**Kick-off: enclosed robot cell for portioning cakes**

Small bakeries and dessert kitchens still cut trays by hand. Portions vary, knives drag cream, and staff work beside a blade. We will build an enclosed cell in which a six-axis robot arm portions cakes with a 500 mm ultrasonic blade. One person loads it by hand. Each cell is made to order for a single customer, 25 a year in all.

**Work**
- Bakery trays of 600 x 400 mm, cakes up to 75 mm high, 300 N on the loading surface.
- Loading height between 800 and 1,000 mm.
- Arm payload 7 kg at an ISO 9409-1-40-4-M6 flange, so that customers can fit other tools.
- The blade is washed and dried between products with the guard shut.

**Site**
- At most 1,750 wide, 1,450 deep and 2,450 mm high, doors shut and operator panel included. At most 550 kg.
- One 230 V, 16 A single-phase outlet; 3,400 W connected load.
- Water at 3 bar and up to 50 °C, air at 6 bar, a floor drain.
- Hosed down at low pressure every day.

**Safety**
- No reach to a moving blade; safety functions to PL d.
- A locked guard withstands a 500 N pull.
- Opening the guard to load must not mean restarting the machine.

**Life and cost**
- For 12 years we must be able to repair every unit from parts that we make or buy singly.
- Build cost 65,000 euros a cell; all tooling together 20,000 euros.

We have an ordinary machine builder's shop: welding, machining, sheet work and assembly. Outside firms offer castings, forgings, extrusions, mouldings, printing, rubber parts, coatings and circuit boards.

---

**What one cut asks of the arm**

I put the cutting board's top at 904 mm. Below the arm's flange, blade and ultrasonic stack take 343 mm, and the flange stands 85 mm from the wrist axis. During a cut the wrist is therefore at 904 + 343 + 85 = 1,332 mm.

A 600 mm tray needs two overlapping strokes of a 500 mm blade. The wrist then lies up to 50 mm off centre and 455 mm ahead of the shoulder. With the shoulder at 1,665 mm, the distance is √(455² + 50² + 333²) = 566 mm. Links of 310 and 335 mm, with a 50 mm elbow offset, reach 649 mm.

**Keeping the arm's foot out of the wash**

Standing on the table, the arm would need 470 mm for the board, 150 for the wash tank and 250 for its foot: 870 mm, on a table 813 mm deep. Its foot seal would also stand in wash water. Hung from the roof, it would put foot, screws and sockets over open food, and service above head height.

I bolt it to an upright plate behind the table, so the waist axis is level. The foot sits in a niche 155 mm behind the rear wall. On the wall itself, the shoulder would be 235 mm in front of the tank's middle, and the arm would fold far back under its own base. The niche cuts that to 80 mm.

A complete bought arm would save design work, but ties 12 years of repairs to one maker's spares. I build the arm from separate reducers, frameless motors, brakes and encoders.

**Torque with a level waist**

The price of the wall is that weight loads the waist too. Weight torques at 7 kg, estimated on the high side and still to be tested, stand against these reducer ratings:

- J1 and J2: 160 of 178 N m
- J3: 81 of 82
- J4: 22 of 44
- J5: 22 of 24

J6 turns a nearly balanced tool and has 11 N m. Motor torque times ratio gives 240, 240, 112, 60, 32 and 16 N m, so with a quarter lost each motor still matches its reducer. Brakes hold 400 N m at J1 and J2 (4 x 100) and 160 at J3 (2 x 80).

Every reducer carries its output on crossed rollers; a second bearing supports the far side of the wrist fork. At J2's 433 N m peak, with the moving mass centred about 0.53 m out, the foot sees 433 x 0.88 / 0.53 + 41 = 760 N m. Each of the two M8 foot screws on the pulled side takes 760 / (2 x 0.16) = 2.4 kN.

J1 turns ±190°, more than a fixed stop allows, so its stop is a slider in a groove.

**A blade tall enough for the cake**

Blade height follows frequency. At 20 kHz half a wave gives a blade 131 mm high. At 35 kHz it would be 131 x 20/35 = 75 mm, with nothing left above a 75 mm cake.

A 500 mm plate would also swing along its length, so nine slots divide it. It is milled from titanium grade 2, then tuned by grinding its back.

The booster is clamped at its still ring between two hard plastic rings. Four M4 screws at 1.6 N m give 4 x 1.6 / (0.2 x 0.004) = 8 kN.

**A cabinet that can be hosed**

Slotted aluminium profile is quick to build but traps cream. A 20 mm steel bed would be stiff but weighs 1.09 x 0.89 x 0.02 x 7,900 = 153 kg, which breaks the mass limit. I weld 50 x 50 x 5 mm stainless 304 tube; the 5 mm wall takes an M5 thread directly. The side walls are 2 mm sheet, standing on tabs 10 mm clear of the bottom rails so that the gaps rinse out. The niche floor falls 3° forward.

The tank is 656 mm long, in stainless 316. Twenty nozzles at 0.5 l/min spray 10 l/min on the blade, and two air bars dry it.

The rear feet stand at 1,225 mm, outside the cabinet, so that the weight of arm foot and electrical box falls between the feet.

**Two doors, one lock**

A single door would sweep about 970 mm into the aisle; two sweep 484 each. A catch on the left door sits behind the right one, so one bolt lock keeps both. A 500 N pull on the handle puts 500 x 475 / 396 = 600 N on a lock rated at 2,000 N.

The panes are 6 mm polycarbonate. From 20 to 50 °C they outgrow the steel by 607 x 53e-6 x 30 = 1.0 mm at the farthest screws, whose holes leave 1.5 mm. The handle's lower leg is tighter: 561 x 53e-6 x 30 = 0.9 of 1.0 mm, so the pane must be centred.

**Making 25 a year without tooling**

Die-casting dies for five arm links, or moulds for the covers, would use up the tooling budget. The links are sand-cast in A356 with nominal 5 mm walls, 2.5 mm stock on machined faces and draft. Milling from solid would avoid patterns, but turns most of each hollow link into chips. Covers are sintered from nylon powder. The cabinet is sawn tube and laser-cut, folded sheet, which need only jigs.

**Cables, supply and controls**

Motor cables run through the hollow joints, away from water. A slack loop of at least 580 mm takes up J1: 190 / 0.58 = 328° a metre, in cable rated for 360. The converter's lead and cooling air run outside from the elbow to the tool and unplug at both ends.

Drive unit and generator take 1,500 W each, and the 24 V supply about 270 for its 240 W output: 3,270 W, or 14.2 A at a power factor of 1. An open door removes motion and ultrasonic power but leaves both units alive. Each cable enters the electrical box through its own grommet or gland.

**Order of assembly and service**

1. Weld frame, table, tank and niche.
2. Build the joint drives on the bench, then join the links at the reducer outputs.
3. Slide the robot plate in behind the niche, bring the arm through the front, and bolt it from behind.
4. Fit tool, controls, roof, screen and doors.

Covers give access to the plugs. To change a drive of J1 to J4, its two links are parted at the reducer output. The blade stack comes off with its mount.

**Check against the brief**

- Trays: a 400 mm tray fits behind the board's hand slots, and the wrist reaches. Arm clearance to walls and doors is to be tested.
- Cake height: met; the blade is 56 mm taller than the cake.
- Loading: 904 mm, met. Half of 300 N on the 295 mm table span sags it about 0.6 mm.
- Payload: to be tested. By these estimates J3 and J5 have almost no reserve, so their mean torque over a cycle must be worked out before release. The flange has the standard's diameters and threads.
- Size: about 1,550 x 1,310 x 2,190 mm over grips, handle and feet, met.
- Mass: about 500 kg estimated; to be weighed.
- Supply: about 3,270 W, met. The current stays under 16 A only with a power factor above 0.89; to be tested. A drive unit or generator that falls short needs power factor correction.
- Washing, drying and hosing: to be tested.
- Water, air and drain: all have hoses. The nozzles need the full 3 bar for 10 l/min, so losses in valve and hoses are to be calculated.
- PL d: the safety relays and the drive unit's safe functions are rated for it; the whole chain is to be validated.
- Reach to the blade: the gaps round the doors are 8 mm or less; to be validated.
- Loading without a restart: both units stay powered with a door open, met.
- Door pull: 250 x 190 / 325 = 146 MPa at the handle stile's weakest hole, below 304's yield of 190 MPa; to be tested.
- Repair: to be confirmed. Every drive is built from parts that are made or bought singly. The two flat wrist reducers differ by up to 6 mm from catalogue outlines and must be settled with the supplier.
- Build cost and tooling: not costed; both sums are due before release. Sand castings, sintered covers and untooled sheet serve it.

Still open: blade flanks 0.03 mm over size could bring a sideways mode close to 20 kHz, so each blade is polished to its size or up to 0.03 mm under, and measured. The plastic rings may creep under the clamp; the force they keep must be worked out, and a stiffer plastic chosen if it is too low. The arm can reach the walls, so safe-zone monitoring must limit it; its zones have yet to be laid down.

design.py (build123d, millimetres) builds the pieces and their assembly, and ends with product, the parts list, where each made piece names the folder of its shop programs. Its other words: bodies: what moves as one, the first standing still; joins: how the copies of a body hold; joints: a tree, each at 0 in the pose drawn; stops: copies that meet at the end of a range; couples: gears, screws, belts and cables; followers: pushed along until they touch; cables: drawn only; order: each copy with the way it comes from, and how far; show: about six seconds of the product at work; pushed: stays until it is moved on; carries: the load of its use; yearly: how many are made in a year; spec: the ratings, loads, sizes and flows of such a product; drives: what moves each axis; tools: tool points with their payload. Part 1 of 6:

FILE: design.py
"""Ultrasonic cake portioning cell: a stainless cabinet in which a wall-mounted six-axis arm carries a 500 mm blade."""
import functools
import math
from bisect import bisect
from collections import defaultdict, namedtuple
from contextlib import contextmanager
from itertools import accumulate

from build123d import *


# ---------------------------------------------------------------- cabinet
TUBE, TUBE_WALL, TUBE_R, CAP_T = 50, 5, 6, 3  # square tube of the frame; its wall holds an M5 by one diameter
WIDTH, DEPTH, TOP = 1090, 890, 2033
POST_FOOT, RAIL_LOW = 112, 147  # undersides of the front posts and the bottom rails
POST_X, CLEAR_X = (WIDTH - TUBE) / 2, WIDTH / 2 - TUBE
LOW_Z, HIGH_Z, DECK_Z, LINTEL_Z = RAIL_LOW + TUBE / 2, TOP - TUBE / 2, RAIL_LOW + TUBE, TOP - TUBE
REAR_Y = DEPTH - TUBE / 2
SKIN, THIN = 2, 1.5  # sheet thicknesses
WALL_X, SEAM_Y, WALL_END, SEAM_HIGH, GAP = 503, 490, 880, 16, 10  # side walls stand on tabs, clear of the rails
WALL_TABS, TAB = (130, 360, 570, 770), 25
TABLE_Z, APRON_Y, APRON = 890, 27, 68
TABLE_RAIL_Z, TABLE_BEARER_X, STIFFENER_Y = TABLE_Z - TUBE / 2, 440, 330
FOOT_X, FRONT_FOOT_Y, REAR_FOOT_Y, FOOT_D, FOOT_HIGH, BOSS_D, BOSS_HIGH = 425, 225, 1225, 80, 185, 32, 40
OUTRIGGER_END, SHELF_RAIL_Y = 1257, 650
BEARER_X, NICHE_RAIL_Z = 200, 1450  # uprights behind the robot plate
NICHE_W, NICHE_H = 434, 360
NICHE_FALL, NICHE_GAP, NICHE_OPENING = 3, 3, (364, 290, 30)  # its floor drains forward; its flange stands clear of the robot plate, and a seal closes the gap
PLATE_W, PLATE_H, PLATE_STOCK, PLATE_T, PLATE_SEAT, PLATE_HOLE, PLATE_BOLT_Z = 450, 370, 20, 19, 384, 130, 150  # robot plate, milled flat between its bolts
FOOT_RING, PLATE_RING, RING_CORD, RING_GROOVE = 238, 135, 2.5, (3.2, 1.9)  # O-rings round the arm's foot and under the connector plate, squeezed by 24%
ROOF_SCREW_Y = (110, 470, 830)
SWITCH_X, SHELF_BOLT_X = 331, 398
PANEL_W, PANEL_LOW, PANEL_TOP, PANEL_DEEP = 970, 207, 793, 20
PANEL_TAB_X, LATCH_X, LATCH_Z, PANEL_SIDE_TAB_Z = (-435, -145, 145, 435), 433, 756, 720
LUG_L, LUG_W, LUG_T, LUG_HOLE = 80, 30, 6, 62
PANEL_PIN_Y, PIN_L = 11, 12  # two pins keep the panel's foot
SIDE_CLAMP_Y, SIDE_CLAMP_Z, SIDE_CLAMP_PITCH = 208, 947, (107, 40)
BRACKET_Z, BRACKET_W, BRACKET_H, BRACKET_LIP = 880, 125, 120, 20
# doors
DOOR_IN, DOOR_OUT, DOOR_LOW, DOOR_HIGH, PANE_T, BAR_W, BAR_T = 3, 487, 800, 1977, 6, 25, 10
DOOR_W, DOOR_H, DOOR_X, DOOR_Z = DOOR_OUT - DOOR_IN, DOOR_HIGH - DOOR_LOW, (DOOR_IN + DOOR_OUT) / 2, (DOOR_LOW + DOOR_HIGH) / 2
STILE_X, DOOR_RAIL_Z = (DOOR_W - BAR_W) / 2, (DOOR_H - BAR_W) / 2
PANE_PITCH_X, PANE_PITCH_Z = 191, 393
HINGE_X, HINGE_Y, HINGE_Z, HINGE_H, HINGE_T, HINGE_PITCH, HINGE_POST_X, KNUCKLE_R, DOOR_SWING = 491, -8, 482, 68, 5, 40, 518, 7, 120
HANDLE_D, HANDLE_Z, HANDLE_L, HANDLE_OUT, HANDLE_R = 10, 972, 190, 36, 20
LOCK_X, LOCK_Z, LOCK_L, LOCK_CAP, LOCK_PITCH, STRIKE_X, KEY_PITCH = 187, 856, 170, 12, 130, 70, 30
RELEASE_X, RELEASE_D, RELEASE_HOLE = -45, 11, 14  # with the power off, a triangular key opens the lock through a hole in the pane
KEEPER, KEEPER_SCREWS, KEEPER_SEAT = (72, 45, 5), (-18, 8), 7.5  # steel plate that ties the lock's keeper to the door frame
MAGNET_X, MAGNET_D, MAGNET_T, STRIKE_D, STRIKE_T = 70, 16, 6, 23, 2  # catches under the lintel
GUSSET, NAME_PLATE = 40, (316, 122)
CATCH, CATCH_Z = (50, 40), 845  # on the left door, behind the right one, so that one lock keeps both
# table
CARRIER, CARRIER_Y, CARRIER_PIN_X, PIN_D = (700, 470, 12), 380, 325, 12
HAND_SLOT, HAND_X, HAND_IN = (100, 25), 220, 28  # the carrier is drawn out by two slots
GUIDE_Y, GUIDE_L, GUIDE_W, GUIDE_PLAY = 350, 420, 60, 1  # it slides in between the guides, up to the two pins
GUIDE_X, CARRIER_BACK = CARRIER[0] / 2 + GUIDE_PLAY + GUIDE_W / 2, CARRIER_Y + CARRIER[1] / 2
GUTTER_Y, GUTTER_Z, GUTTER_W, GUTTER_H, GUTTER_FALL, SPOUT_D, SPOUT_L, SPOUT_X = 32.5, 779, 23, 15, 0.4, 16, 45, -400  # under the apron
TANK_L, TANK_W, TANK_Y, TANK_LOW, TANK_TOP = 656, 150, 725, 812, 958
JET_D, JET_OFF, JET_Z, JET_OUT = 12, 50, (922, 945), (34, 60)  # spray bars and air knives
JET_WALL, NOZZLE_PITCH, AIR_WALL, AIR_PITCH, AIR_HOLE = 2.5, 50, 1, 12.5, 0.5  # each fan covers 90 mm of blade and each air jet 15
COUPLER_IN, COUPLER_BEND, COUPLER_LEG = 24, 8, 20  # push-in elbows
HOSE_X = [-TANK_L / 2 - SKIN - out - COUPLER_BEND for out in JET_OUT]
DRAIN_D, DRAIN_L, DRAIN_X, CUFF_OUT = 40, 80, -250, 20
LAMP_Y, LAMP_Z, LAMP_D, LAMP_L, LAMP_CLIP_X = 150, 1937, 36, 800, 380
# screen and buttons
ARM_D, ARM_WALL, ARM_Z, ARM_ROOT, ELBOW_D, ELBOW_LEG, ELBOW_SEAT = 48.3, 3.2, 2156, (130, 720), 58, 90, 45
COLLAR_D, COLLAR_L, SOCKET_SCREW, FLANGE_SEAT, FLANGE_SCREW, COUPLING_SEAT, COUPLING_SCREW = 61, 28, 14, 8, 20, 14, 24  # sockets, and where their set screws stand
SOCKET_M, SOCKET_ANGLES = 8, (45, 90, 135)  # three set screws, at 10 N m, press each tube against the far side of its socket
ROOF_FLANGE_SCREWS = [(x, y) for x in (-42, 42) for y in (-14, 14)]
SCREEN_X, SCREEN_Z, SCREEN_W, SCREEN_H, SCREEN_DEEP, SCREEN_TUBE_Y = 785, 1512, 326, 278, 150, 85
FRAME_T, GRIP_W, GRIP_DEEP, GRIP_PITCH, COUPLING_H, COUPLING_PCD = 12, 35, 36, 180, 47, 76
FASCIA, BEZEL, GLASS, CUTOUT = (270, 208), (191, 147), (150, 112), (176, 132)
STATION_Z, STATION_W, STATION_H, STATION_PITCH, BUTTON_Z = 1145, 45, 190, 176, [38 - 36 * k for k in range(4)]
# control gear
BOX_W, BOX_H, BOX_DEEP, BOX_Z, BOX_SCREW_Z, LID_SCREW_Z, DIN_Z, DIN_L = 600, 800, 175, 850, 340, 330, (150, -150), 420
BOX_TOP_X, BOX_ENTRY_Y, ENTRY_D = (-100, -50, 0, 50), 110, 16
DUCT_CABLES, DUCT_PITCH, MAINS_X = 13, 25, 250  # each cable from the box to the base has a grommet of its own in the box's floor and in the back panel
DUCT_X = [(k - (DUCT_CABLES - 1) / 2) * DUCT_PITCH for k in range(DUCT_CABLES)]
BOX_ENTRY_X = (*DUCT_X, BEARER_X, MAINS_X)  # beside them the frame's earth lead, in line with its stud, and the gland of the mains cord
SHELF_W, SHELF_END, UNIT_PITCH, DUCT_Z, HIGH_DUCT_Z = 860, 700, 270, 300, 1950
CONTROLLER, CONTROLLER_AT, GENERATOR, GENERATOR_AT = (430, 425, 174), (-130, 400), (160, 340, 220), (250, 440)
SPACER_L, SPLASH_W, SPLASH_Y, SPLASH_Z, SPLASH_SKIRTS, SPLASH_LUG_X = 10, 840, (110, 690), 440, (195, 110), 380  # the units stand clear of the shelf, under a hood
VALVE_X, VALVE_Z, SERVICE_Z = (-340, -250), 620, 480
TRUNK_D, TRUNK_X, TRUNK_HOLE, TOOL_LEAD_X = 16, 35, 50, 85  # the arm's two cables, whose plugs pass the back panel; the converter's lead and air
CARRIER_SENSOR, LEVEL_Z, SENSOR_BOSS_L, SENSOR_SEAL, SENSOR_PITCH = (280, CARRIER_BACK - 10), 826, 12, 1.5, 1  # M12 x 1, IEC 60947-5-2
LID_GAP, LID_FOAM = 1.6, 2.5  # M6 washers set the squeeze of the lid's seal

# ---------------------------------------------------------------- arm
J1_Z, FOOT_Y = 1665, 995  # the first axis is level; the foot stands on the robot plate
L1, L2, ELBOW_OFFSET, L3, L5 = 350, 310, 50, 335, 85
POSE_J2, POSE_J3, POSE_J5 = -29, 129, -10
RANGE_J2, RANGE_J3 = (-90, 130), (0, 155)
STOCK, WALL = 2.5, 5  # machining stock and wall of the castings
FOAM, GASKET, LIP_SQUEEZE = 1.5, 1, 0.35  # gaskets as cut, and as the covers' pads squeeze them; preload of the lip seals
BASE_H, FOOT_R, FOOT_T, FOOT_SQUARE, FOOT_DOWEL = 140, 125, 18, 160, 105
BIG_R, NECK_R, MID_R = 74.5, 66, 66  # shoulder barrel, its neck, elbow barrel; the first fits a 150 mm vise
SHOULDER_LEFT, ELBOW_LEFT, J2_FACE, J3_FACE, HUB_L, CAP_H, LIP_W, LIP_L = -115, -108, 80, 60, 48, 11, 13, 10
J4_FACE, ELBOW_TOP, HOOD_H = 175, -72, 32
PILOT, WEB, JOINT_GAP, SEAT_T, RING_L = 2.5, 10, 1.5, 5, 18  # how a link meets a reducer
CHEEK_X, FORK_X, CROTCH, WRIST_X, WRIST_R, WRIST_FACE, SIDE_H = 47, 34.5, -70, 30.5, 42, 41, 14
NOSE_R, NOSE_T, NOSE_END, NOSE_SEAL = 31.7, 2, 82.5, (50, 62, 7)  # cup over the J6 drive, 2.8 clear of the cast cheeks, and its lip seal
FORK_SEAL_D, FORK_SEAL_X, FORK_PAD_D = 80, 33.5, 85  # the lip seals of J5 lie on faced pads
CLOCK_D, CLOCK_ANGLE, MASTER_D, SPIN_J1, SPIN_J2 = 3, 15, 4, -90, 180  # pins that clock each joint, holes for the gauge pin that zeroes it, turn of the cartridges
CHAMBER_Y, CHAMBER_X, CHAMBER_END, FORK_HOLE = 41, -32, -75, 56
WRIST_PLUG, WRIST_PLUG_AT, LOOP_R, LOOP_ENDS, LOOP_SIDES = (34, 12, 9), (-57, 18), 24, (22, -122), (-31, 12)  # plug and slack loop of the J6 lead, under the right cover
PLUG_LOOPS = {"J1": [(-100, -12, -58), (-100, -41, -6), (-36, -41, -48)], "J3": [(-110, 28, -28), (-110, -36, -30)]}  # these leads turn back to their plugs in the barrels' free ends
FOOT_LOOP_R, FOOT_LOOP_Z, FOOT_LOOP_TURNS, FOOT_LOOP_SIDES, FOOT_CLAMP_Z = 46, (18.5, 59), 1.75, 8, 30  # slack loop of J1, in the base
FOOT_LOOP_END = [(48, -19, 61), (18, -48, 64), (-26, -44, 67), (-35, 2, 85), (-12, 1, 108), (0, 0, 121)]  # it spirals in to the hollow shaft
ELBOW_LOOP_R, ELBOW_LOOP_AT, ELBOW_LOOP_Y, ELBOW_LOOP_SIDE, ELBOW_LOOP_TURNS = 28.5, (-14, -8), (55, 78), 24, 1.75  # oval slack loop of J4, beside the J3 motor
BAND_W, BAND_T, BAND_SLIT, BAND_LUG, GRIP_L = 7, 3, 3, (9, 4), 12  # slit collars that clamp the harness, and the rubber grip in the J4 tube
BELT_CENTRES, BELT_W, BELT_PITCH, PULLEY_TEETH, PULLEY_W = 102, 9, 3, (24, 30), 10.8  # belt 285-3M
CLAMP_Z, CLAMP_Y, CLAMP_SIZE, CLAMP_LEADS, HOOD_LEADS = 115, 103, (80, 28, 17), (70, 53), (48, 67)
# rows (along, y0, y1, z0, z1, fullness, parting) of the flowing links
UPPER_ARM_ROWS = [(20, 83, 125, -67, 67, 3.5, 0), (60, 83, 125, -63, 63, 3.5, 0), (95, 83, 125, -58, 58, 3.5, 0), (145, 80, 122, -51, 51, 3.5, 0),
                  (190, 69, 111, -49, 49, 3.5, 0), (230, 63, 105, -52, 52, 3.5, 0), (260, 63, 105, -56, 56, 3.5, 0), (292, 63, 105, -59, 59, 3.5, 0)]
ELBOW_ROWS = [(ELBOW_TOP - STOCK, 13, 99, -52, 52, 4, 0), (-30, 6, 102, -55, 55, 4, 0), (20, 0, 104, -56, 56, 4, 0), (100, -3, 105, -57, 57, 4, 0),
              (140, -4, 104, -56, 56, 3.6, 0), (J4_FACE + 1, -4, 104, -54, 54, 3.2, 0)]
HOOD_ROWS = [(ELBOW_TOP - GASKET - HOOD_H, 16, 97, -50, 50, 4, 0), (ELBOW_TOP - GASKET, 13, 99, -52, 52, 4, 0)]
FOREARM_ROWS = [(J4_FACE - L3 - STOCK, -60, 60, -53, 53, 4.5, 0), (-110, -61, 61, -52, 52, 5.5, 0), (-60, -62, 62, -50, 50, 5.5, 0), (48, -62, 62, -48, 48, 5.5, 0)]
HOOD_SCREWS = [(x, 56 + y) for x in (-38, 38) for y in (-27, 27)]
SIDE_SCREWS = [(z, y * s) for z, y in ((-153, 34), (-60, 39.5)) for s in (-1, 1)]  # along and across the forearm

# Drive cartridges of J1 to J4: hollow strain wave unit, frameless motor, rotor bearing, brake
Gear = namedtuple("Gear", "size od ft pcd n m body depth outz length bore shaft outd opcd on om ind ipcd im")
Motor = namedtuple("Motor", "od stack length gap_d bore rim slots poles")
Drive = namedtuple("Drive", "name gear motor bearing brake_r brake_m")
LARGE = Drive("Large", Gear(32, 142, 11, 132, 12, 5, 115, 32.5, 25, 65.5, 36, 44, 97, 72, 12, 5, 54, 45, 4), Motor(100, 15, 27, 75, 62, 2.5, 24, 28), (60, 78, 10), 46, 4)
MEDIUM = Drive("Medium", Gear(25, 115, 9, 102, 12, 4, 90, 27.5, 21, 55.5, 29, 35, 76, 57, 12, 4, 42, 35.5, 3), Motor(85, 13, 24, 63, 51, 2.2, 18, 20), (50, 65, 7), 39, 3)
SMALL = Drive("Small", Gear(20, 95, 8, 84, 12, 3, 74, 25.5, 19, 51.5, 21, 26, 62, 46, 8, 4, 34, 27.5, 3), Motor(70, 10, 20, 51, 40, 2, 18, 20), (40, 52, 7), 31.5, 3)
AIR_GAP, BRAKE_T, FLAT, SENSOR, LUG_RING, LUG_TAIL = 0.6, 14, 1.2, (10, 24, 7), 0.6, 11
LANES = {"J1": (0, -10.5), "J2": (0, 10.5), "J3": (-6.5, 3.3), "J4": (-6.5, -3.3), "J5": (0, 3.3), "J6": (0, -3.3), "HF": (6, 3.3), "air": (6, -3.3), "earth": (6, 9)}  # of the cables in the hollow shafts
CABLE_D = {"J1": 7, "J2": 7, "J3": 6, "J4": 6, "J5": 6, "J6": 6, "HF": 5, "air": 4, "earth": 2.5}
# The motor of J5 and J6, from its front face, and their flat reducers
WRIST_MOTOR = Motor(40, 25, 33, 23, 14, 1.4, 12, 10)
WM_OD, WM_FLANGE, WM_PCD, WM_SHIELD, WM_SEAT, WM_STACK, WM_WALL, WM_BACK, WM_STUB, WM_BRAKE_R, WM_SOCKET = 44, 60, 53, -4, -7, -36, -42, -48, 11.6, 15, -52
WM_BEARING, FORK_BEARING = (8, 16, 5), (20, 32, 7)
BOND, WM_SPIGOT, WM_HOLE = 0.015, 1.4, 4.5  # gap for retaining compound; the reducer's register; screw holes that let the J5 motor slide to tension its belt
J5_OD, J5_BODY, J5_PCD, J5_FT, J5_OUT, J5_OUT_X, J5_SCREWS = 84, 67, 75, 8, 62, 24.5, [(y, z) for y in (-25.7, 25.7) for z in (-8.3, 8.3)]
J6_L, J6_OUT, J6_PCD, J6_HEADS = 25, 44, 38, 15
FLANGE_D, FLANGE_PCD, FLANGE_PILOT, FLANGE_T = 50, 40, 25, 10  # ISO 9409-1-40-4-M6
# ---------------------------------------------------------------- ultrasonic tool, measured from the flange
ADAPTER_D, ADAPTER_T, HOLDER_D, HOLDER_PCD, HOLDER_SCREW_ANGLE, HOLDER_WINDOW, CLAMP_T, CLAMP_PCD = 120, 10, 90, 105, 25, (62, 100), 8, 80
HOLDER_END, HOLDER_BORE, WINDOW_Z, MOUNT_BORE, MOUNT_SPIGOT, MOUNT_SCREW_ANGLE = 146, 72, 72, 64, 3, 20
ADAPTER_FLAT, HOLDER_FLAT, FITTING_PCD, FITTING_M, FITTING_PITCH, FITTING_L = 40, 46, 104, 12, 1, 10  # the flats clear the forearm at 120 degrees of J5
# Converter, booster and blade are each half a wave at 20 kHz. The booster is waisted, which shortens it, and has a gain of 1; the blade's is 4.7.
CONVERTER_D, CONVERTER_L, STACK_FACE = 56, 120, 38
BOOSTER_L, BOOSTER_D, BOOSTER_HEADS, WAIST_D, WAIST_R, BOOSTER_FOOT = 81, 44, (22, 24), 26, 4, 30
NODE, RING_D, RING_T, NODE_RING_D, NODE_RING_T, NODE_LIP, CLAMP_GAP = 39.5, 54, 9, 60, 5, 3, 1.5  # the still ring lies on the node, clamped between two hard rings
NODE_DRAIN, MOUNT_PORT = (6, 2), (24, 10)  # wash water leaves by six gaps in each ring and two ports in the mount
CONVERTER_END = ADAPTER_T + 1 + CONVERTER_L
BOOSTER_END, RING_Z = CONVERTER_END + BOOSTER_L, CONVERTER_END + NODE
RING_SEAT, CLAMP_FACE = (RING_Z + s * (RING_T / 2 + NODE_RING_T) for s in (-1, 1))
MOUNT_END = CLAMP_FACE - CLAMP_GAP
# Slots and flank keep every other mode of blade and booster, in the blade's plane and sideways, 300 Hz or more from 20 kHz.
# The sideways modes fall 100 Hz for each 0.01 off both flanks, so these are polished to between their size and 0.03 under it.
BLADE_L, BLADE_H, SLOT_PITCH, SLOT_W, SLOT_TOP, SLOT_L = 500, 131, 50, 9, 42.5, 72
END_SLOT_L = 62  # the shorter slot at each end evens out the stroke
BLADE_FLANK = [(11.5, 0), (11.5, 20), (9.9, 30), (2.9, 79), (2.9, 104), (1.4, BLADE_H - 10), (0.2, BLADE_H)]  # half thickness, height; ends in the cutting bevel
BLADE_TUNING, BOOSTER_TUNING, LAST_GRIND = 2, 0.4, 0.2  # stock on the blade's back and on each end of the booster, taken off until each rings at 20.0 kHz
CONNECTOR_PLATE, CONNECTOR_PITCH, SOCKET_X, SOCKET_Z, BULKHEAD = 170, 150, 25, -26, (51, 12)
BOARD, BOARD_PITCH, BOARD_PLUG, BOARD_Z, STANDOFF = (76, 46), (68, 38), (14.25, 14), 24, 12
CELL_X, CELL_PEGS = -19.5, 16.95  # CR123A holder on the brake board

PITCH = {2.5: 0.45, 3: 0.5, 4: 0.7, 5: 0.8, 6: 1, 8: 1.25, 10: 1.5, 12: 1.75, 16: 2}
CLEARANCE = {3: 3.4, 4: 4.5, 5: 5.5, 6: 6.6, 8: 9, 10: 11}
CAP_HEAD = {3: (5.5, 2.5), 4: (7, 3), 5: (8.5, 4), 6: (10, 5), 8: (13, 6), 10: (16, 8)}  # ISO 4762: head, key
BUTTON_HEAD = {3: (5.7, 1.65, 2), 4: (7.6, 2.2, 2.5), 5: (9.5, 2.75, 3), 6: (10.5, 3.3, 4), 8: (14, 4.4, 5)}  # ISO 7380: head, height, key
NUT = {3: (5.5, 2.4), 4: (7, 3.2), 5: (8, 4.7), 8: (13, 6.8), 16: (24, 14.8)}  # ISO 4032
WASHER = {3: (3.2, 7, 0.5), 6: (6.4, 12, 1.6)}  # ISO 7089
UP, DOWN = (Align.CENTER, Align.CENTER, Align.MIN), (Align.CENTER, Align.CENTER, Align.MAX)
CUT = Mode.SUBTRACT
PX, NX, PY, NY, PZ, NZ = (1, 0, 0), (-1, 0, 0), (0, 1, 0), (0, -1, 0), (0, 0, 1), (0, 0, -1)


# ================================================================ features that many pieces share
def sin(a):
    return math.sin(math.radians(a))


def cos(a):
    return math.cos(math.radians(a))


def circle(d, n, start=0):
    return [(d / 2 * cos(start + k * 360 / n), d / 2 * sin(start + k * 360 / n)) for k in range(n)]


def corners(w, h, x=0, y=0):
    return [(x + a * w / 2, y + b * h / 2) for a in (-1, 1) for b in (-1, 1)]


def facet(origin, normal, across=None):
    """A plane that looks along the normal; its x is the piece's x, or z on faces that look along x."""
    return Plane(origin, x_dir=across or (PZ if abs(normal[0]) > 0.9 else PX), z_dir=normal)


def level(z, way=1):
    return facet((0, 0, z), (0, 0, way))


# A machined feature starts on a plane and goes down into the piece.
Cut = namedtuple("Cut", "kind plane spots d depth through head cored fit pitch", defaults=(False, None, 0, False, None))


def facing(plane, d, cored=0, spot=(0, 0)):
    """Takes the stock off above the plane, within a circle or a rectangle (w, h)."""
    return Cut("face", plane, [spot], d, 0, cored=cored)


def boring(plane, d, depth, cored=0, fit=False, spot=(0, 0), through=False):
    return Cut("bore", plane, [spot], d, depth, through, cored=cored, fit=fit)


def pocketing(plane, spot, size, depth, through=False):
    """size: width, height and corner radius."""
    return Cut("pocket", plane, [spot], size, depth, through)


def grooving(plane, bore):
    """The groove of an O-ring of that bore, in a flat face."""
    return Cut("groove", plane, [(0, 0)], bore + RING_CORD + RING_GROOVE[0], RING_GROOVE[1], cored=bore + RING_CORD - RING_GROOVE[0])


def drilling(plane, spots, d, depth, head=None, through=True):
    return Cut("drill", plane, spots, d, depth, through, head)


def tapping(plane, spots, m, depth, through=False, pitch=None):
    return Cut("tap", plane, spots, m, depth, through, pitch=pitch or PITCH[m])


def reaming(plane, spots, d, depth, through=False):
    return Cut("ream", plane, spots, d, depth, through)


def pilot_hole(cut):
    """Diameter and depth of the hole that is drilled ahead of a tap or reamer."""
    if cut.kind == "tap":
        return round(round((cut.d - cut.pitch) * 10 + 0.01) / 10, 1), cut.depth + 3 * cut.pitch
    return round(cut.d - 0.2, 1), cut.depth + 1


def machine(cuts):
    for cut in cuts:
        def at(z):
            return Locations(*[cut.plane.location * Pos(x, y, z) for x, y in cut.spots])
        with at(0):
            if cut.kind == "face" and isinstance(cut.d, tuple):
                Box(*cut.d, 2 * STOCK, align=UP, mode=CUT)
            elif cut.kind == "face":
                Cylinder(cut.d / 2, 2 * STOCK, align=UP, mode=CUT)
            elif cut.kind not in ("pocket", "groove"):
                Cylinder(cut.d / 2, cut.depth, align=DOWN, mode=CUT)
            if cut.head:
                Cylinder(cut.head[0] / 2, cut.head[1], align=DOWN, mode=CUT)
            if cut.fit:
                Cone(cut.d / 2, cut.d / 2 + 0.5, 0.5, align=DOWN, mode=CUT)  # lead-in
        if cut.kind == "pocket":
            with BuildSketch(cut.plane) as outline, Locations(*cut.spots):
                RectangleRounded(*cut.d)
            extrude(outline.sketch, amount=cut.depth, dir=-cut.plane.z_dir, mode=CUT)
        if cut.kind == "groove":
            turn([(cut.cored / 2, 0), (cut.cored / 2, -cut.depth), (cut.d / 2, -cut.depth), (cut.d / 2, 0)], cut.plane, CUT)
        if cut.kind == "drill" and not cut.through:
            with at(-cut.depth):
                Cone(0, cut.d / 2, 0.3 * cut.d, align=DOWN, mode=CUT)  # drill point
        if cut.kind in ("tap", "ream") and not cut.through:
            d, depth = pilot_hole(cut)
            with at(0):
                Cylinder(d / 2, depth, align=DOWN, mode=CUT)


def broken(profile):
    """A lathe profile of (radius, z), where a third number is a 45 degree chamfer on that corner."""
    points = []
    for before, here, after in zip(profile[-1:] + profile[:-1], profile, profile[1:] + profile[:1]):
        for other in (before, after) if len(here) > 2 else (None,):
            share = here[2] / math.dist(here[:2], other[:2]) if other else 0
            points.append(tuple(round(here[i] + share * ((other or here)[i] - here[i]), 4) for i in (0, 1)))
    return points


def turn(profile, on=Plane.XY, mode=Mode.ADD, blend=0):
    """Revolves a profile about the z axis of a plane. blend rounds the corners of a core that lie below that plane."""
    with BuildSketch(Plane(on.origin, on.x_dir, -on.y_dir)) as half:
        Polygon(*broken(profile), align=None)
        if blend:
            fillet([v for v in half.vertices() if v.X > 0 > v.Y > min(p[1] for p in profile)], blend)
    revolve(half.sketch, Axis(on.origin, on.z_dir), mode=mode)


def disc(d, z0, z1, bore=0, mode=Mode.ADD):
    turn([(bore / 2, z0), (d / 2, z0), (d / 2, z1), (bore / 2, z1)], mode=mode)


def block(x0, x1, y0, y1, z0, z1, r=0, mode=Mode.ADD):
    """A block between faces, its upright edges rounded by r."""
    with BuildSketch(Plane.XY.offset(z0)) as plan, Locations(((x0 + x1) / 2, (y0 + y1) / 2)):
        RectangleRounded(x1 - x0, y1 - y0, r) if r else Rectangle(x1 - x0, y1 - y0)
    extrude(plan.sketch, amount=z1 - z0, dir=PZ, mode=mode)


def holes(spots, d, z0, z1, mode=CUT):
    with Locations(*[(x, y, z0) for x, y in spots]):
        Cylinder(d / 2, z1 - z0, align=UP, mode=mode)


def flatted_bore(d, z0, z1, flat=FLAT):
    """The bore of a hub that a shaft's flat drives."""
    with BuildSketch(Plane.XY.offset(z0)) as plan:
        Circle(d / 2 + 0.02)
        with Locations((d - flat + 0.02, 0)):
            Rectangle(d, d, mode=CUT)
    extrude(plan.sketch, amount=z1 - z0, dir=PZ, mode=CUT)


def turned(profile, cuts=()):
    with BuildPart() as piece:
        turn(profile)
        machine(cuts)
    return piece.part


# Sawn stock lies along z about its middle.
Bar = namedtuple("Bar", "section length cuts", defaults=((),))


def sawn(bar):
    s = bar.section
    with BuildPart() as piece:
        with BuildSketch():
            if s["type"] == "box":
                RectangleRounded(s["w"], s["h"], s["r"])
                RectangleRounded(s["w"] - 2 * s["wall"], s["h"] - 2 * s["wall"], s["r"] - s["wall"], mode=CUT)
            elif s["type"] == "tube":
                Circle(s["d"] / 2)
                Circle(s["d"] / 2 - s["wall"], mode=CUT)
            elif s["type"] == "rect":
                Rectangle(s["w"], s["h"])
            else:
                Polygon(*s["outline"], align=None)
                for void in s["holes"]:
                    Polygon(*void, align=None, mode=CUT)
        extrude(amount=bar.length / 2, both=True)
        machine(bar.cuts)
    return piece.part


# Sheet lies on z = 0, w x h over its folds, which stand up. Sides: 0 is +x, 1 is +y, 2 is -x, 3 is -y.
# folds: {side: height, or (height, width)}; holes: (x, y, d); windows and tabs: (x, y, w, h, r); fold_holes: (side, along, height, d); r: corners
Sheet = namedtuple("Sheet", "t w h folds holes windows tabs fold_holes r cuts", defaults=({}, (), (), (), (), 0, ()))


def fold_places(sheet):
    """For each fold: side, height, how far out its bend begins, and its two ends along that side."""
    for side, fold in sheet.folds.items():
        out, along = ((sheet.w, sheet.h), (sheet.h, sheet.w))[side % 2]
        ends = [s * (along / 2 - 3 * sheet.t * ((side + s) % 4 in sheet.folds)) for s in (-1, 1)]
        height, ends = (fold[0], [-fold[1] / 2, fold[1] / 2]) if isinstance(fold, tuple) else (fold, ends)
        yield side, height, out / 2 - 2 * sheet.t, *ends


def flat_face(sheet):
    """The part of a sheet that stays flat; the inner bend radius is one thickness."""
    x1, y1, x0, y0 = (s * (size / 2 - 2 * sheet.t * (side in sheet.folds)) for side, (s, size) in enumerate(((1, sheet.w), (1, sheet.h), (-1, sheet.w), (-1, sheet.h))))
    with BuildSketch() as plan:
        with Locations(((x0 + x1) / 2, (y0 + y1) / 2)):
            if sheet.w == sheet.h == 2 * sheet.r:
                Circle(sheet.r)
            else:
                RectangleRounded(x1 - x0, y1 - y0, sheet.r) if sheet.r else Rectangle(x1 - x0, y1 - y0)
        for boxes, mode in ((sheet.tabs, Mode.ADD), (sheet.windows, CUT)):
            for x, y, w, h, r in boxes:
                with Locations((x, y)):
                    RectangleRounded(w, h, r, mode=mode) if r else Rectangle(w, h, mode=mode)
        reliefs = [(x, y, 2 * sheet.t) for side, (x, y) in enumerate(((x1, y1), (x0, y1), (x0, y0), (x1, y0))) if {side, (side + 1) % 4} <= set(sheet.folds)]
        for x, y, d in (*sheet.holes, *reliefs):
            with Locations((x, y)):
                Circle(d / 2, mode=CUT)
    return plan.sketch


def folded(sheet):
    t = sheet.t
    with BuildPart() as piece:
        extrude(flat_face(sheet), amount=t, dir=PZ)
        for side, height, start, first, last in fold_places(sheet):
            out, along = Vector(cos(90 * side), sin(90 * side)), Vector(-sin(90 * side), cos(90 * side))
            with BuildSketch(Plane(out * start + along * last, out, -along)) as flange:
                with Locations((0, 2 * t)):
                    Circle(2 * t)
                    Circle(t, mode=CUT)
                Rectangle(2 * t, 2 * t, align=Align.MIN, mode=Mode.INTERSECT)
                with Locations((t, 2 * t)):
                    Rectangle(t, height - 2 * t, align=Align.MIN)
            extrude(flange.sketch, amount=last - first, dir=-along)
            for _, u, z, d in (h for h in sheet.fold_holes if h[0] == side):
                with Locations(Plane(out * (start + 1.5 * t) + along * u + Vector(0, 0, z), z_dir=out)):
                    Cylinder(d / 2, 2 * t, mode=CUT)
        machine(sheet.cuts)
    return piece.part


def sized(spots, d):
    return [(x, y, d) for x, y in spots]


def section(x, y0, y1, z0, z1, n, mid, slope):
    """The outline across X at x. n: 2 is an ellipse, 6 nearly square. Both halves lean in from mid by slope, the draft."""
    y, half, edges = (y0 + y1) / 2, (y1 - y0) / 2, []
    for high in (z1 - mid, z0 - mid):
        lean = min(slope * abs(high), 0.6 * half)
        turns = [k * math.pi / 400 for k in range(401)]
        rise = [abs(math.sin(t)) ** (2 / n) if 0 < k < 400 else 0 for k, t in enumerate(turns)]
        fine = [Vector(x, y + (half - lean * r) * math.copysign(abs(math.cos(t)) ** (2 / n), math.cos(t)), mid + high * r) for t, r in zip(turns, rise)]
        run = [0, *accumulate((b - a).length for a, b in zip(fine, fine[1:]))]
        spots = [(bisect(run, s := run[-1] * k / 12) - 1, s) for k in range(1, 12)]
        points = [fine[0], *(fine[i] + (fine[i + 1] - fine[i]) * ((s - run[i]) / (run[i + 1] - run[i])) for i, s in spots), fine[-1]]
        ways = [Vector(0, -lean, way * high).normalized() * (run[-1] / 12) for way in (1, -1)]
        edges.append(Edge.make_spline(points, ways, parameters=list(range(13)), scale=False))
    return Wire(edges)


def rounded(row, depth, how):
    """Rows that close an end over depth: a barrel about "y", or "flat" with an edge of that radius."""
    x, y0, y1, z0, z1, n, mid = row
    out = []
    for f in (0.12, 0.2, 0.3, 0.4, 0.5, 0.6, 0.7, 0.8, 0.87, 0.93, 0.97, 0.99, 1):
        fz, edge = (f, 0) if how == "y" else (1, abs(depth) * (1 - f))
        out.append((x + depth * (1 - math.sqrt(1 - f * f)), y0 + edge, y1 - edge, mid + (z0 - mid) * fz + edge, mid + (z1 - mid) * fz - edge, n, mid))
    return out


def even(rows, count=20):
    """Rows at even steps, on curves that pass through the given ones and never overshoot them."""
    steps = [math.hypot(b[0] - a[0], max(abs(v - u) for u, v in zip(a[1:5], b[1:5]))) for a, b in zip(rows, rows[1:])]
    rates = [[(v - u) / h for u, v in zip(a, b)] for a, b, h in zip(rows, rows[1:], steps)]
    slopes = [rates[0], *([2 * p * q / (p + q) if p * q > 0 else 0 for p, q in zip(a, b)] for a, b in zip(rates, rates[1:])), rates[-1]]
    out = []
    for i in range(count):
        s, k = i * sum(steps) / (count - 1), 0
        while k < len(steps) - 1 and s > steps[k]:
            s, k = s - steps[k], k + 1
        t, h = s / steps[k], steps[k]
        out.append([(1 + 2 * t) * (1 - t) ** 2 * a + t * (1 - t) ** 2 * h * p + t * t * (3 - 2 * t) * b + t * t * (t - 1) * h * q
                    for a, b, p, q in zip(rows[k], rows[k + 1], slopes[k], slopes[k + 1])])
    return out


def flowing(rows, at, wall=0.0, start=None, end=None, draft=1.5):
    """A smooth solid along the plane's x through the rows; with a wall, the room inside it, which runs past an open end."""
    rows = [(r[0], r[1] + wall, r[2] - wall, r[3] + wall, r[4] - wall, *r[5:]) for r in rows]
    for way, how in ((1, start), (-1, end)):
        first, rest = (rows[0], rows[1:]) if way > 0 else (rows[-1], rows[-2::-1])
        first = (first[0] + way * (wall if how else -bool(wall)), *first[1:])
        rows = ((rounded(first, way * (how[0] - wall), how[1]) if how else [first]) + rest)[::way]
    return Solid.make_loft([at * section(*r, math.tan(math.radians(draft))) for r in even(rows)])


# ================================================================ drive cartridges of J1 to J4
# A cartridge's origin is the seat of the reducer's flange; the output looks along +z.
Levels = namedtuple("Levels", "input stack wall back brake end")


def levels(drive):
    """Heights of the reducer's input end, the stator's seat, the housing's floor and back, the brake's back and the shaft's end."""
    g, m = drive.gear, drive.motor
    start = g.outz + 1 - g.length
    stack = start - 3 - m.stack
    wall = stack - (m.length - m.stack) / 2 - 4
    back = wall - drive.bearing[2] - 2
    return Levels(start, stack, wall, back, back - BRAKE_T, back - BRAKE_T - SENSOR[2])


def tail_d(drive):
    return drive.bearing[0] - 1


def sensor_x(drive):
    return tail_d(drive) / 2 + 4.5 + SENSOR[0] / 2


def sensor_screws(drive, angle=0):
    return [(sensor_x(drive) * cos(angle) - y * sin(angle), sensor_x(drive) * sin(angle) + y * cos(angle)) for y in (-8.5, 8.5)]


def flange_pin(drive, spin=0):
    return circle(drive.gear.pcd, 1, spin + CLOCK_ANGLE)


def output_pin(drive, way=1):
    return circle(drive.gear.opcd, 1, way * 180 / drive.gear.on)


def master_hole(drive, angle=0):
    """In the home pose, a gauge pin drops through the link's web into the reducer's housing."""
    return circle((drive.gear.outd + drive.gear.body) / 2, 1, angle)


def earth_spot(drive):
    return circle(2 * drive.brake_r, 1, 255)


def clamp_feet(drive):
    return [spot for angle in (29, 61) for spot in circle(2 * drive.brake_r - 4, 1, angle)]


def brake_taps(drive):
    return sensor_screws(drive) + sensor_screws(drive, 180) + earth_spot(drive) + clamp_feet(drive) * (drive is not SMALL)


def make_reducer_housing(drive):
    g = drive.gear
    with BuildPart() as case:
        turn([(g.shaft / 2 + 0.45, -g.depth), (g.body / 2, -g.depth, 0.8), (g.body / 2, 0), (g.od / 2, 0), (g.od / 2, g.ft), (g.body / 2, g.ft),
              (g.body / 2, g.outz - 4, 0.8), (g.outd / 2 + 0.45, g.outz - 4), (g.outd / 2 + 0.45, 2), (g.shaft / 2 + 0.45, 2)])
        holes(circle(g.pcd, g.n), CLEARANCE[g.m], 0, g.ft)
        holes(flange_pin(drive), CLOCK_D, 0, g.ft)
        holes(master_hole(drive), MASTER_D, g.outz - 10, g.outz)
    return case.part


def make_reducer_output(drive):
    g = drive.gear
    with BuildPart() as ring:  # turns on the unit's crossed rollers
        turn([(g.shaft / 2 + 0.45, 2.3), (g.outd / 2, 2.3), (g.outd / 2, g.outz, 0.5), (g.shaft / 2 + 0.45, g.outz)])
        holes(circle(g.opcd, g.on), g.om, g.outz - 8, g.outz)
        holes(output_pin(drive), CLOCK_D, g.outz - 6, g.outz)
    return ring.part


def make_reducer_input(drive):
    g, z = drive.gear, levels(drive)
    with BuildPart() as shaft:
        turn([(g.bore / 2, z.input), (g.ind / 2, z.input, 0.5), (g.ind / 2, -g.depth - 0.4), (g.shaft / 2, -g.depth - 0.4), (g.shaft / 2, g.outz - 0.5), (g.bore / 2, g.outz - 0.5)])
        holes(circle(g.ipcd, 6), g.im, z.input, z.input + 5.5)
    return shaft.part


def slot_bars(motor, mode):
    inner, outer = motor.gap_d / 2 + 1.5, motor.od / 2 - motor.rim - 0.6
    with PolarLocations((inner + outer) / 2, motor.slots):
        Box(outer - inner, 0.55 * math.pi * motor.gap_d / motor.slots, motor.stack, align=UP, mode=mode)


def make_stator_stack(motor):
    with BuildPart() as stack:
        disc(motor.od, 0, motor.stack, motor.gap_d)
        slot_bars(motor, CUT)
    return stack.part


def make_stator_windings(motor):
    tall, outer, inner = (motor.length - motor.stack) / 2, motor.od / 2 - motor.rim, motor.gap_d / 2 + 1.3
    with BuildPart() as windings:
        turn([(inner, 0), (inner, -tall, 1.2), (outer, -tall, 1.2), (outer, 0)])
        slot_bars(motor, Mode.ADD)
        turn([(inner, motor.stack), (outer, motor.stack), (outer, motor.stack + tall, 1.2), (inner, motor.stack + tall, 1.2)])
    return windings.part


def make_magnet_rotor(motor):
    outer = motor.gap_d / 2 - AIR_GAP
    with BuildPart() as rotor:
        disc(2 * outer, -2, motor.stack + 2, motor.bore)
        with Locations((0, 0, motor.stack / 2)), PolarLocations(outer, motor.poles):
            Box(3, 0.5, motor.stack + 4, mode=CUT)  # between the magnets
    return rotor.part


def make_inner_ring(size):
    d, od, b = size
    return turned([(d / 2, 0, 0.3), (d / 2 + (od - d) * 0.16, 0), (d / 2 + (od - d) * 0.16, b), (d / 2, b, 0.3)])


def make_outer_ring(size):
    d, od, b = size
    return turned([(d / 2 + (od - d) * 0.16 + 0.1, 0), (od / 2, 0, 0.3), (od / 2, b, 0.3), (d / 2 + (od - d) * 0.16 + 0.1, b)])


def motor_housing_profile(drive):
    g, m, z = drive.gear, drive.motor, levels(drive)
    sleeve, coil, seat, lip = g.body / 2 + 1.94, m.od / 2 - m.rim + 0.8, drive.bearing[1] / 2 + BOND, drive.bearing[1] / 2 - 2
    return [(g.body / 2 + 0.01, 0, 0.5), (g.od / 2, 0, 0.5), (g.od / 2, -SEAT_T, 0.5), (sleeve, -SEAT_T), (sleeve, -g.depth - 2), (m.od / 2 + 3.5, -g.depth - 3),
            (m.od / 2 + 3.5, z.back, 1), (lip, z.back), (lip, z.back + 2), (seat, z.back + 2), (seat, z.wall, 0.5), (coil, z.wall), (coil, z.stack),
            (m.od / 2 + 0.025, z.stack), (m.od / 2 + 0.025, -g.depth - 0.5, 0.5), (g.body / 2 + 0.01, -g.depth - 0.5)]


def motor_housing_cuts(drive):
    g, z = drive.gear, levels(drive)
    back = level(z.back, -1)
    return [drilling(level(0), circle(g.pcd, g.n), CLEARANCE[g.m], SEAT_T), drilling(level(0), flange_pin(drive), CLOCK_D, SEAT_T),
            tapping(back, circle(2 * drive.brake_r, 4, 45), drive.brake_m, z.wall - z.back, True), drilling(back, [(0, -drive.brake_r)], 4, z.wall - z.back)]  # brake; motor leads


def rotor_shaft_profile(drive):
    g, m, z = drive.gear, drive.motor, levels(drive)
    room, seat, journal = (g.ipcd + CAP_HEAD[g.im][0]) / 2 + 0.4, m.bore / 2 - BOND, drive.bearing[0] / 2 - BOND
    step = [(seat, z.stack - 2.5), (journal, z.stack - 3.5)] if seat > journal else []
    return [(g.ind / 2 + 0.01, z.input + 3, 0.5), (m.bore / 2 + 2.5, z.input + 3, 0.5), (m.bore / 2 + 2.5, z.input - 1), (seat, z.input - 1), *step, (journal, z.back + 2),
            (tail_d(drive) / 2, z.back + 1), (tail_d(drive) / 2, z.end, 0.5), (room, z.end), (room, z.input - 4), (g.bore / 2, z.input - 4), (g.bore / 2, z.input), (g.ind / 2 + 0.01, z.input)]


def shaft_flat(d, z0, z1, flat=FLAT):
    """The flat that drives a hub, on the +x side of a shaft."""
    return facing(facet((d / 2 - flat, 0, (z0 + z1) / 2), PX), (abs(z1 - z0), d))


def rotor_shaft_cuts(drive):
    g, z = drive.gear, levels(drive)
    return [drilling(level(z.input), circle(g.ipcd, 6), CLEARANCE[g.im], 4), shaft_flat(tail_d(drive), z.end - 2, z.back - 1)]


def cable_tube_profile(drive):
    g, top = drive.gear, drive.gear.outz + WEB
    out, inner = g.bore / 2 - 1, g.bore / 2 - 2.5
    return [(inner, top + 2, 1), (out + 4, top + 2, 0.5), (out + 4, top), (out + 0.5 - BOND, top), (out + 0.5 - BOND, g.outz + 2), (out, g.outz + 1), (out, levels(drive).end, 0.3), (inner, levels(drive).end, 0.5)]


def make_brake(drive):
    z, od = levels(drive), 2 * drive.brake_r + 9
    with BuildPart() as brake:
        disc(od, z.brake, z.back, tail_d(drive) + 2)
        disc(2 * drive.brake_r - 6, z.back - 6, z.back - 2, mode=CUT)  # between end plate and armature
        holes(circle(2 * drive.brake_r, 4, 45), CLEARANCE[drive.brake_m], z.brake, z.back)
        holes(brake_taps(drive), 3, z.brake, z.brake + 6)
        block(-3, 3, drive.brake_r - 2.2, od, z.brake, z.back, mode=CUT)  # way of the motor leads
    return brake.part


def make_brake_disc(drive):
    z = levels(drive)
    with BuildPart() as plate:
        disc(2 * drive.brake_r - 7, z.back - 5.85, z.back - 2.15)
        flatted_bore(tail_d(drive), z.brake, z.back)
    return plate.part


def make_encoder_ring(drive):
    z = levels(drive)
    with BuildPart() as ring:
        disc(tail_d(drive) + 8, z.end, z.brake - 1.5)
        flatted_bore(tail_d(drive), z.end, z.brake)
    return ring.part


def make_encoder_reader():
    w, h, t = SENSOR
    with BuildPart() as reader:
        block(-w / 2, w / 2, -h / 2, h / 2, 0, t - 1, 2)
        block(-w / 2, 2, -5, 5, t - 1, t)
        holes([(0, -8.5), (0, 8.5)], 3.4, 0, t)
    return reader.part


def make_motor_connector():
    w, h, t = SENSOR
    with BuildPart() as plug:
        block(-w / 2, w / 2, -h / 2, h / 2, 0, t - 1, 2)
        block(-4.5, 4.5, -5, 5, t - 1, 10, 1.5)
        block(-1, 1, -5.5, -4, t - 1, 9)  # key
        holes([(0, -8.5), (0, 8.5)], 3.4, 0, t)
    return plug.part


SEAL_BORE, SEAL_SPIGOT = {LARGE: 143, MEDIUM: 120}, 2.5  # a milled bore in the link's skirt centres the seal


def make_face_seal(drive):
    """Its lip runs on milled metal, at least 2.4 inside the cast edge."""
    r, lip = SEAL_BORE[drive] / 2, JOINT_GAP + LIP_SQUEEZE  # as sold
    return turned([(r - 0.9, -SEAL_SPIGOT), (r, -SEAL_SPIGOT), (r, 0), (r + 1.5, 0), (r + 1.5, 0.6), (r, 0.6), (r + 0.6, lip), (r - 0.2, lip), (r - 0.9, 0.6)])


def make_small_face_seal():
    r, lip = SMALL.gear.od / 2 + 0.5, JOINT_GAP + LIP_SQUEEZE  # as sold; it sits in the skirt's bore, and its lip leans inward
    return turned([(r - 2.5, -2.5), (r, -2.5), (r, 0), (r + 2.8, 0), (r + 2.8, 0.7), (r - 0.8, 0.7), (r - 3.2, lip), (r - 4, lip), (r - 2.5, 0)])


def make_earth_lug():
    with BuildPart() as lug:
        disc(6.4, 0, LUG_RING)
        block(-1.5, 1.5, 0, 6, 0, LUG_RING)
        with Locations(facet((0, 5, 1.6), PY)):
            Cylinder(1.5, LUG_TAIL - 5, align=UP)
        disc(3.2, 0, LUG_RING, mode=CUT)
    return lug.part


# Harness clamps. A screw across the slit draws the collar shut on the wrapped bundle. Width, height and corners of the bore, and its middle:
BANDS = {LARGE: ((29, 22, 10), (0, -1.7)), MEDIUM: ((20, 14, 4), (-0.5, 0))}
CLAMP_FOOT, FOOT_CLAMP_SCREWS = 5, [(s * 11, FOOT_LOOP_R + 8) for s in (-1, 1)]
CABLE_LEAN = {"J1": 5, "J2": 5, "J3": 17, "J4": 17}  # these begin their bend inside the J1 collar


def band_screw(bore):
    return -bore[0] / 2 - BAND_LUG[0] / 2 - BAND_T + 1

def band(bore, x, y, z):
    """The collar, from z upward; its slit looks along -x."""
    w, h, r = bore
    end, half = x - w / 2 - BAND_T - BAND_LUG[0] + 1, BAND_SLIT / 2 + BAND_LUG[1]
    block(x - w / 2 - BAND_T, x + w / 2 + BAND_T, y - h / 2 - BAND_T, y + h / 2 + BAND_T, z, z + BAND_W, r + BAND_T)
    block(end, x, y - half, y + half, z, z + BAND_W)
    block(x - w / 2, x + w / 2, y - h / 2, y + h / 2, z, z + BAND_W, r, CUT)
    block(end, x, y - BAND_SLIT / 2, y + BAND_SLIT / 2, z, z + BAND_W, mode=CUT)
    with Locations(facet((x + band_screw(bore), y, z + BAND_W / 2), PY)):
        Cylinder(CLEARANCE[3] / 2, 2 * half, mode=CUT)


def make_harness_clamp(drive):
    """Stands on the brake's back, and reaches over the encoder ring to the mouth of the hollow shaft."""
    z, feet = levels(drive), clamp_feet(drive)
    bore, middle = BANDS[drive]
    with BuildPart() as clamp:
        with BuildSketch(Plane.XY.offset(z.end - 5)):
            Polygon((0, 0), *feet, align=None)
            offset(amount=4)
        extrude(amount=4, dir=PZ)
        holes(feet, 9, z.end - 5, z.brake, Mode.ADD)
        band(bore, *middle, z.end - 1 - BAND_W)
        holes(feet, CLEARANCE[3], z.end - 5, z.brake)
        holes(feet, 6, z.end - 5, z.brake - CLAMP_FOOT)
    return clamp.part


def make_large_harness_clamp():
    return make_harness_clamp(LARGE)


def make_medium_harness_clamp():
    return make_harness_clamp(MEDIUM)


def make_foot_harness_clamp():
    """About the bundle, on a post that stands on the connector plate."""
    floor, x = -FOOT_CLAMP_Z - PLATE_T, FOOT_CLAMP_SCREWS[0][1] - FOOT_LOOP_R
    with BuildPart() as clamp:
        block(x - 5, x + 5, floor, 0, -BAND_W / 2, BAND_W / 2)
        block(x - 5, x + 5, floor, floor + CLAMP_FOOT, -17, 17)
        band(BANDS[LARGE][0], 0, 0, -BAND_W / 2)
        with Locations(*[facet((x, floor, u), PY) for u, _ in FOOT_CLAMP_SCREWS]):
            Cylinder(CLEARANCE[4] / 2, CLAMP_FOOT, align=UP, mode=CUT)
    return clamp.part


def harness_wrap(bore, middle, spots, leans):
    """Self-fusing tape, laid between the cables and wound round them until it fills the open collar. It fuses into one block with a seat for each"""
    w, h, r = bore
    with BuildPart() as wrap:
        block(-w / 2, w / 2, -h / 2, h / 2, -BAND_W / 2, BAND_W / 2, r)
        for name, (x, y) in spots.items():
            with Locations(Pos(x - middle[0], y - middle[1]) * Rot(-leans.get(name, 0), 0, 0)):
                Cylinder(CABLE_D[name] / 2, 2 * BAND_W, mode=CUT)
    return wrap.part


def make_large_harness_wrap():
    spots = {name: (b, a - BAND_W / 2 * sin(CABLE_LEAN.get(name, 0))) for name, (a, b) in LANES.items()}
    return harness_wrap(*BANDS[LARGE], spots, CABLE_LEAN)


def make_medium_harness_wrap():
    spots = {name: (a, -b) for name, (a, b) in LANES.items() if name not in ("J1", "J2", "earth")}
    return harness_wrap(*BANDS[MEDIUM], spots, {})


def make_foot_harness_wrap():
    spots = {name: (b * cos(180 / FOOT_LOOP_SIDES), -a) for name, (a, b) in LANES.items()}  # the lanes lie closer in the loop
    return harness_wrap(BANDS[LARGE][0], (0, 0), spots, {})


def make_cable_grip():
    with BuildPart() as grip:  # as sold
        turn([(0, 0), (SMALL.gear.bore / 2 - 2.3, 0, 0.8), (SMALL.gear.bore / 2 - 2.3, GRIP_L), (0, GRIP_L)])
        holes([LANES["J5"], LANES["J6"]], 6, 0, GRIP_L)
    return grip.part


# Hard stops. A steel dog meets either end of a soft aluminium block 3 degrees past the range. A pad takes a slow touch;
# in a runaway the drilled end folds up, about 6 mm at 10 kN, which takes the 60 J of J2.
STOP_BLOCK = {LARGE: (10, 108, 3), MEDIUM: (8, 166, 5)}  # thickness, arc, flange screws that hold it
STOP_PAD, STOP_DOG, DOG_R, DOG_HEAD, CRUSH_D, CRUSH_IN = (10, 7, 2), (10, 24, 11), 2.5, 4.2, 7, 6
# J1 turns more than once, so its dog is a slider, which the block takes along a groove in the base. The flange screws' heads keep it in.
SLIDER_W, SLIDER_T, SLIDER_ARC, SLIDER_TRAVEL, GROOVE_W, GROOVE_DEEP = 11.6, 10, 56, 101, 12, 4.2
STOP_DOG_CUTS = [drilling(level(STOP_DOG[2]), [(0, 0)], CLEARANCE[4], STOP_DOG[2], (7.5, DOG_HEAD))]


def stop_r(drive):
    return (drive.gear.body + drive.gear.od) / 4


def dog_depth(drive):
    """How far the dog is let into its hub: it passes half a millimetre over the flange screws."""
    g = drive.gear
    return STOP_DOG[2] - (g.outz - PILOT - g.ft - g.m - 0.5)


def arc_slot(arc, w):
    """About -y, on the circle of the J1 stop."""
    with BuildSketch() as slot:
        SlotArc(Edge.make_circle(stop_r(LARGE), start_angle=270 - arc / 2, end_angle=270 + arc / 2), w)
    return slot.sketch


def make_stop_dog():
    return slab(STOP_DOG, DOG_R, STOP_DOG_CUTS)


def make_stop_slider():
    with BuildPart() as slider:
        extrude(arc_slot(SLIDER_ARC, SLIDER_W), amount=SLIDER_T, dir=PZ)
    return slider.part


def stop_outline(drive):
    """An arc on the reducer's flange, about the x axis."""
    g, half = drive.gear, STOP_BLOCK[drive][1] / 2
    inner, outer = g.body / 2 + 0.7, g.od / 2 - 0.9
    with BuildSketch() as outline:
        with BuildLine():
            for r in (inner, outer):
                CenterArc((0, 0), r, -half, 2 * half)
            for a in (-half, half):
                Line(*[(r * cos(a), r * sin(a)) for r in (inner, outer)])
        make_face()
    return outline.sketch


def stop_screws(drive):
    count, pitch = STOP_BLOCK[drive][2], 360 / drive.gear.n
    return circle(drive.gear.pcd, drive.gear.n, -pitch * (count - 1) / 2)[:count]


def stop_cuts(drive):
    """The middle is milled down under the screw heads; both ends stay tall."""
    g, floor = drive.gear, STOP_BLOCK[drive][0] / 2
    start, end = math.floor(stop_screws(drive)[0][0] - CAP_HEAD[g.m][0] / 2 - 0.5), g.od / 2 + 2
    t, arc = STOP_BLOCK[drive][:2]
    crush = [spot for s in (-1, 1) for spot in circle(2 * stop_r(drive), 1, s * (arc / 2 - math.degrees(CRUSH_IN / stop_r(drive))))]
    return [facing(level(floor), (end - start, g.od), spot=((start + end) / 2, 0)), drilling(level(floor), stop_screws(drive), CLEARANCE[g.m], floor),
            drilling(level(floor), flange_pin(drive), CLOCK_D, floor), drilling(level(t), crush, CRUSH_D, t)]


def stop_block(drive):
    with BuildPart() as stop:
        extrude(stop_outline(drive), amount=STOP_BLOCK[drive][0], dir=PZ)
        machine(stop_cuts(drive))
    return stop.part


def make_large_stop_block():
    return stop_block(LARGE)


def make_medium_stop_block():
    return stop_block(MEDIUM)


def make_stop_pad():
    with BuildPart() as pad:
        Box(*STOP_PAD, align=UP)
    return pad.part


def make_large_motor_housing():
    return turned(motor_housing_profile(LARGE), motor_housing_cuts(LARGE))


def make_medium_motor_housing():
    return turned(motor_housing_profile(MEDIUM), motor_housing_cuts(MEDIUM))


def make_small_motor_housing():
    return turned(motor_housing_profile(SMALL), motor_housing_cuts(SMALL))


def make_large_rotor_shaft():
    return turned(rotor_shaft_profile(LARGE), rotor_shaft_cuts(LARGE))


def make_medium_rotor_shaft():
    return turned(rotor_shaft_profile(MEDIUM), rotor_shaft_cuts(MEDIUM))


def make_small_rotor_shaft():
    return turned(rotor_shaft_profile(SMALL), rotor_shaft_cuts(SMALL))


def make_large_cable_tube():
    return turned(cable_tube_profile(LARGE))


def make_medium_cable_tube():
    return turned(cable_tube_profile(MEDIUM))


def make_small_cable_tube():
    return turned(cable_tube_profile(SMALL))


# ================================================================ wrist drives
WM_HOLES, WM_PIN, WM_EARTH = circle(WM_PCD, 8, 22.5), circle(WM_PCD, 1), (-17.5, 0)
WM_BRAKE_SCREWS = circle(2 * WM_BRAKE_R, 2, 90)
WM_BRAKE_END = WM_BACK - BRAKE_T
WM_BORE, WM_JOURNAL = WM_BEARING[1] / 2 + BOND, WM_BEARING[0] / 2 - BOND
WRIST_MOTOR_HOUSING = [(20.025, WM_SHIELD, 0.4), (WM_FLANGE / 2, WM_SHIELD, 0.3), (WM_FLANGE / 2, WM_SEAT, 0.3), (WM_OD / 2 - 0.03, WM_SEAT), (WM_OD / 2 - 0.03, WM_BACK, 0.5), (6.5, WM_BACK),
                       (6.5, WM_BACK + 0.8), (WM_BORE, WM_BACK + 0.8), (WM_BORE, WM_WALL, 0.4), (19.3, WM_WALL), (19.3, WM_STACK), (20.025, WM_STACK)]
WRIST_MOTOR_HOUSING_CUTS = [drilling(level(WM_SHIELD), WM_HOLES, WM_HOLE, 3), drilling(level(WM_SHIELD), WM_PIN, CLOCK_D, 3),
                            tapping(level(WM_BACK, -1), [*WM_BRAKE_SCREWS, WM_EARTH], 3, 6, True), drilling(level(WM_BACK, -1), [(16, 0)], 3, 6)]
WRIST_MOTOR_SHIELD = [(6.5, 0.2), (13.5, 0.2), (13.5, WM_SPIGOT), (15, WM_SPIGOT, 0.3), (15, 0), (WM_FLANGE / 2, 0, 0.3), (WM_FLANGE / 2, WM_SHIELD, 0.3), (20, WM_SHIELD), (20, -6, 0.4), (WM_BORE, -6, 0.4), (WM_BORE, -1), (6.5, -1)]
WRIST_MOTOR_SHIELD_CUTS = [drilling(level(0), WM_HOLES, WM_HOLE, 4), drilling(level(0), WM_PIN, CLOCK_D, 4)]
WRIST_MOTOR_SHAFT = [(0, WM_STUB), (WM_JOURNAL, WM_STUB, 0.5), (WM_JOURNAL, -6), (5.2, -6), (5.2, -7), (8, -7), (8, -9), (6.985, -9), (6.985, WM_STACK - 3, 0.4), (5.2, WM_STACK - 3), (5.2, WM_WALL), (WM_JOURNAL, WM_WALL),
                     (WM_JOURNAL, WM_BRAKE_END - 5, 0.5), (0, WM_BRAKE_END - 5)]
WRIST_MOTOR_SHAFT_CUTS = [shaft_flat(8, 0.2, WM_STUB + 2, 0.8), shaft_flat(8, WM_BRAKE_END - 7, WM_BACK - 1, 0.8)]


def make_wrist_motor_housing():
    return turned(WRIST_MOTOR_HOUSING, WRIST_MOTOR_HOUSING_CUTS)


def make_wrist_motor_shield():
    return turned(WRIST_MOTOR_SHIELD, WRIST_MOTOR_SHIELD_CUTS)


def make_wrist_motor_shaft():
    return turned(WRIST_MOTOR_SHAFT, WRIST_MOTOR_SHAFT_CUTS)


def make_wrist_brake():
    with BuildPart() as brake:
        disc(38, WM_BRAKE_END, WM_BACK, 10)
        disc(25, WM_BACK - 6, WM_BACK - 2, mode=CUT)
        block(-14, 14, -20, 20, WM_BRAKE_END, WM_BACK, mode=Mode.INTERSECT)
        holes(WM_BRAKE_SCREWS, 3.4, WM_BRAKE_END, WM_BACK)
    return brake.part


def make_wrist_brake_disc():
    with BuildPart() as plate:
        disc(24, WM_BACK - 5.85, WM_BACK - 2.15)
        flatted_bore(8, WM_BRAKE_END, WM_BACK, 0.8)
    return plate.part


def make_wrist_encoder_ring():
    with BuildPart() as ring:
        disc(16, WM_BRAKE_END - 5, WM_BRAKE_END - 0.5)
        flatted_bore(8, WM_BRAKE_END - 5, WM_BRAKE_END, 0.8)
    return ring.part


def make_wrist_encoder():
    with BuildPart() as encoder:
        disc(38, WM_BRAKE_END - 5, WM_BRAKE_END, 17)
        block(14.2, 21, -5, 5, WM_BRAKE_END - 5, WM_BACK - 0.3)  # keyed socket of the motor cable
        holes(WM_BRAKE_SCREWS, 3.4, WM_BRAKE_END - 5, WM_BRAKE_END)
    return encoder.part


J5_HOLES, J5_COVER_HOLES = circle(J5_PCD, 8, 22.5), circle(J5_PCD, 8)[1::6]
J5_PIN, J5_OUT_PIN, J5_MASTER_R, J6_PIN = circle(J5_PCD, 1, 180), [(-27, 0)], 20.5, circle(J6_PCD, 1, 180)
J5_SEAT = CHEEK_X - J5_FT
J5_OUT_Z = J5_SEAT - J5_OUT_X


def make_pitch_reducer_housing():
    with BuildPart() as case:
        turn([(8.4, -J5_FT), (J5_OD / 2, -J5_FT, 0.3), (J5_OD / 2, 0), (J5_BODY / 2, 0), (J5_BODY / 2, 6.5, 0.5), (J5_OUT / 2 + 0.4, 6.5), (J5_OUT / 2 + 0.4, -1), (8.4, -1)])
        holes(J5_HOLES, 3.4, -J5_FT, 0)
        holes(J5_HOLES, 6, -J5_FT, 3.3 - J5_FT)
        holes(J5_COVER_HOLES, 3, -J5_FT, 0)
        holes(J5_PIN, CLOCK_D, -J5_FT, 0)
    return case.part


def make_pitch_reducer_output():
    with BuildPart() as ring:
        turn([(8.4, -0.7), (J5_OUT / 2, -0.7), (J5_OUT / 2, J5_OUT_Z, 0.5), (0, J5_OUT_Z), (0, 10.4), (8.4, 10.4)])
        holes([(z, y) for y, z in J5_SCREWS], 4, J5_OUT_Z - 8, J5_OUT_Z)
        holes(J5_OUT_PIN, CLOCK_D, J5_OUT_Z - 7, J5_OUT_Z)
    return ring.part
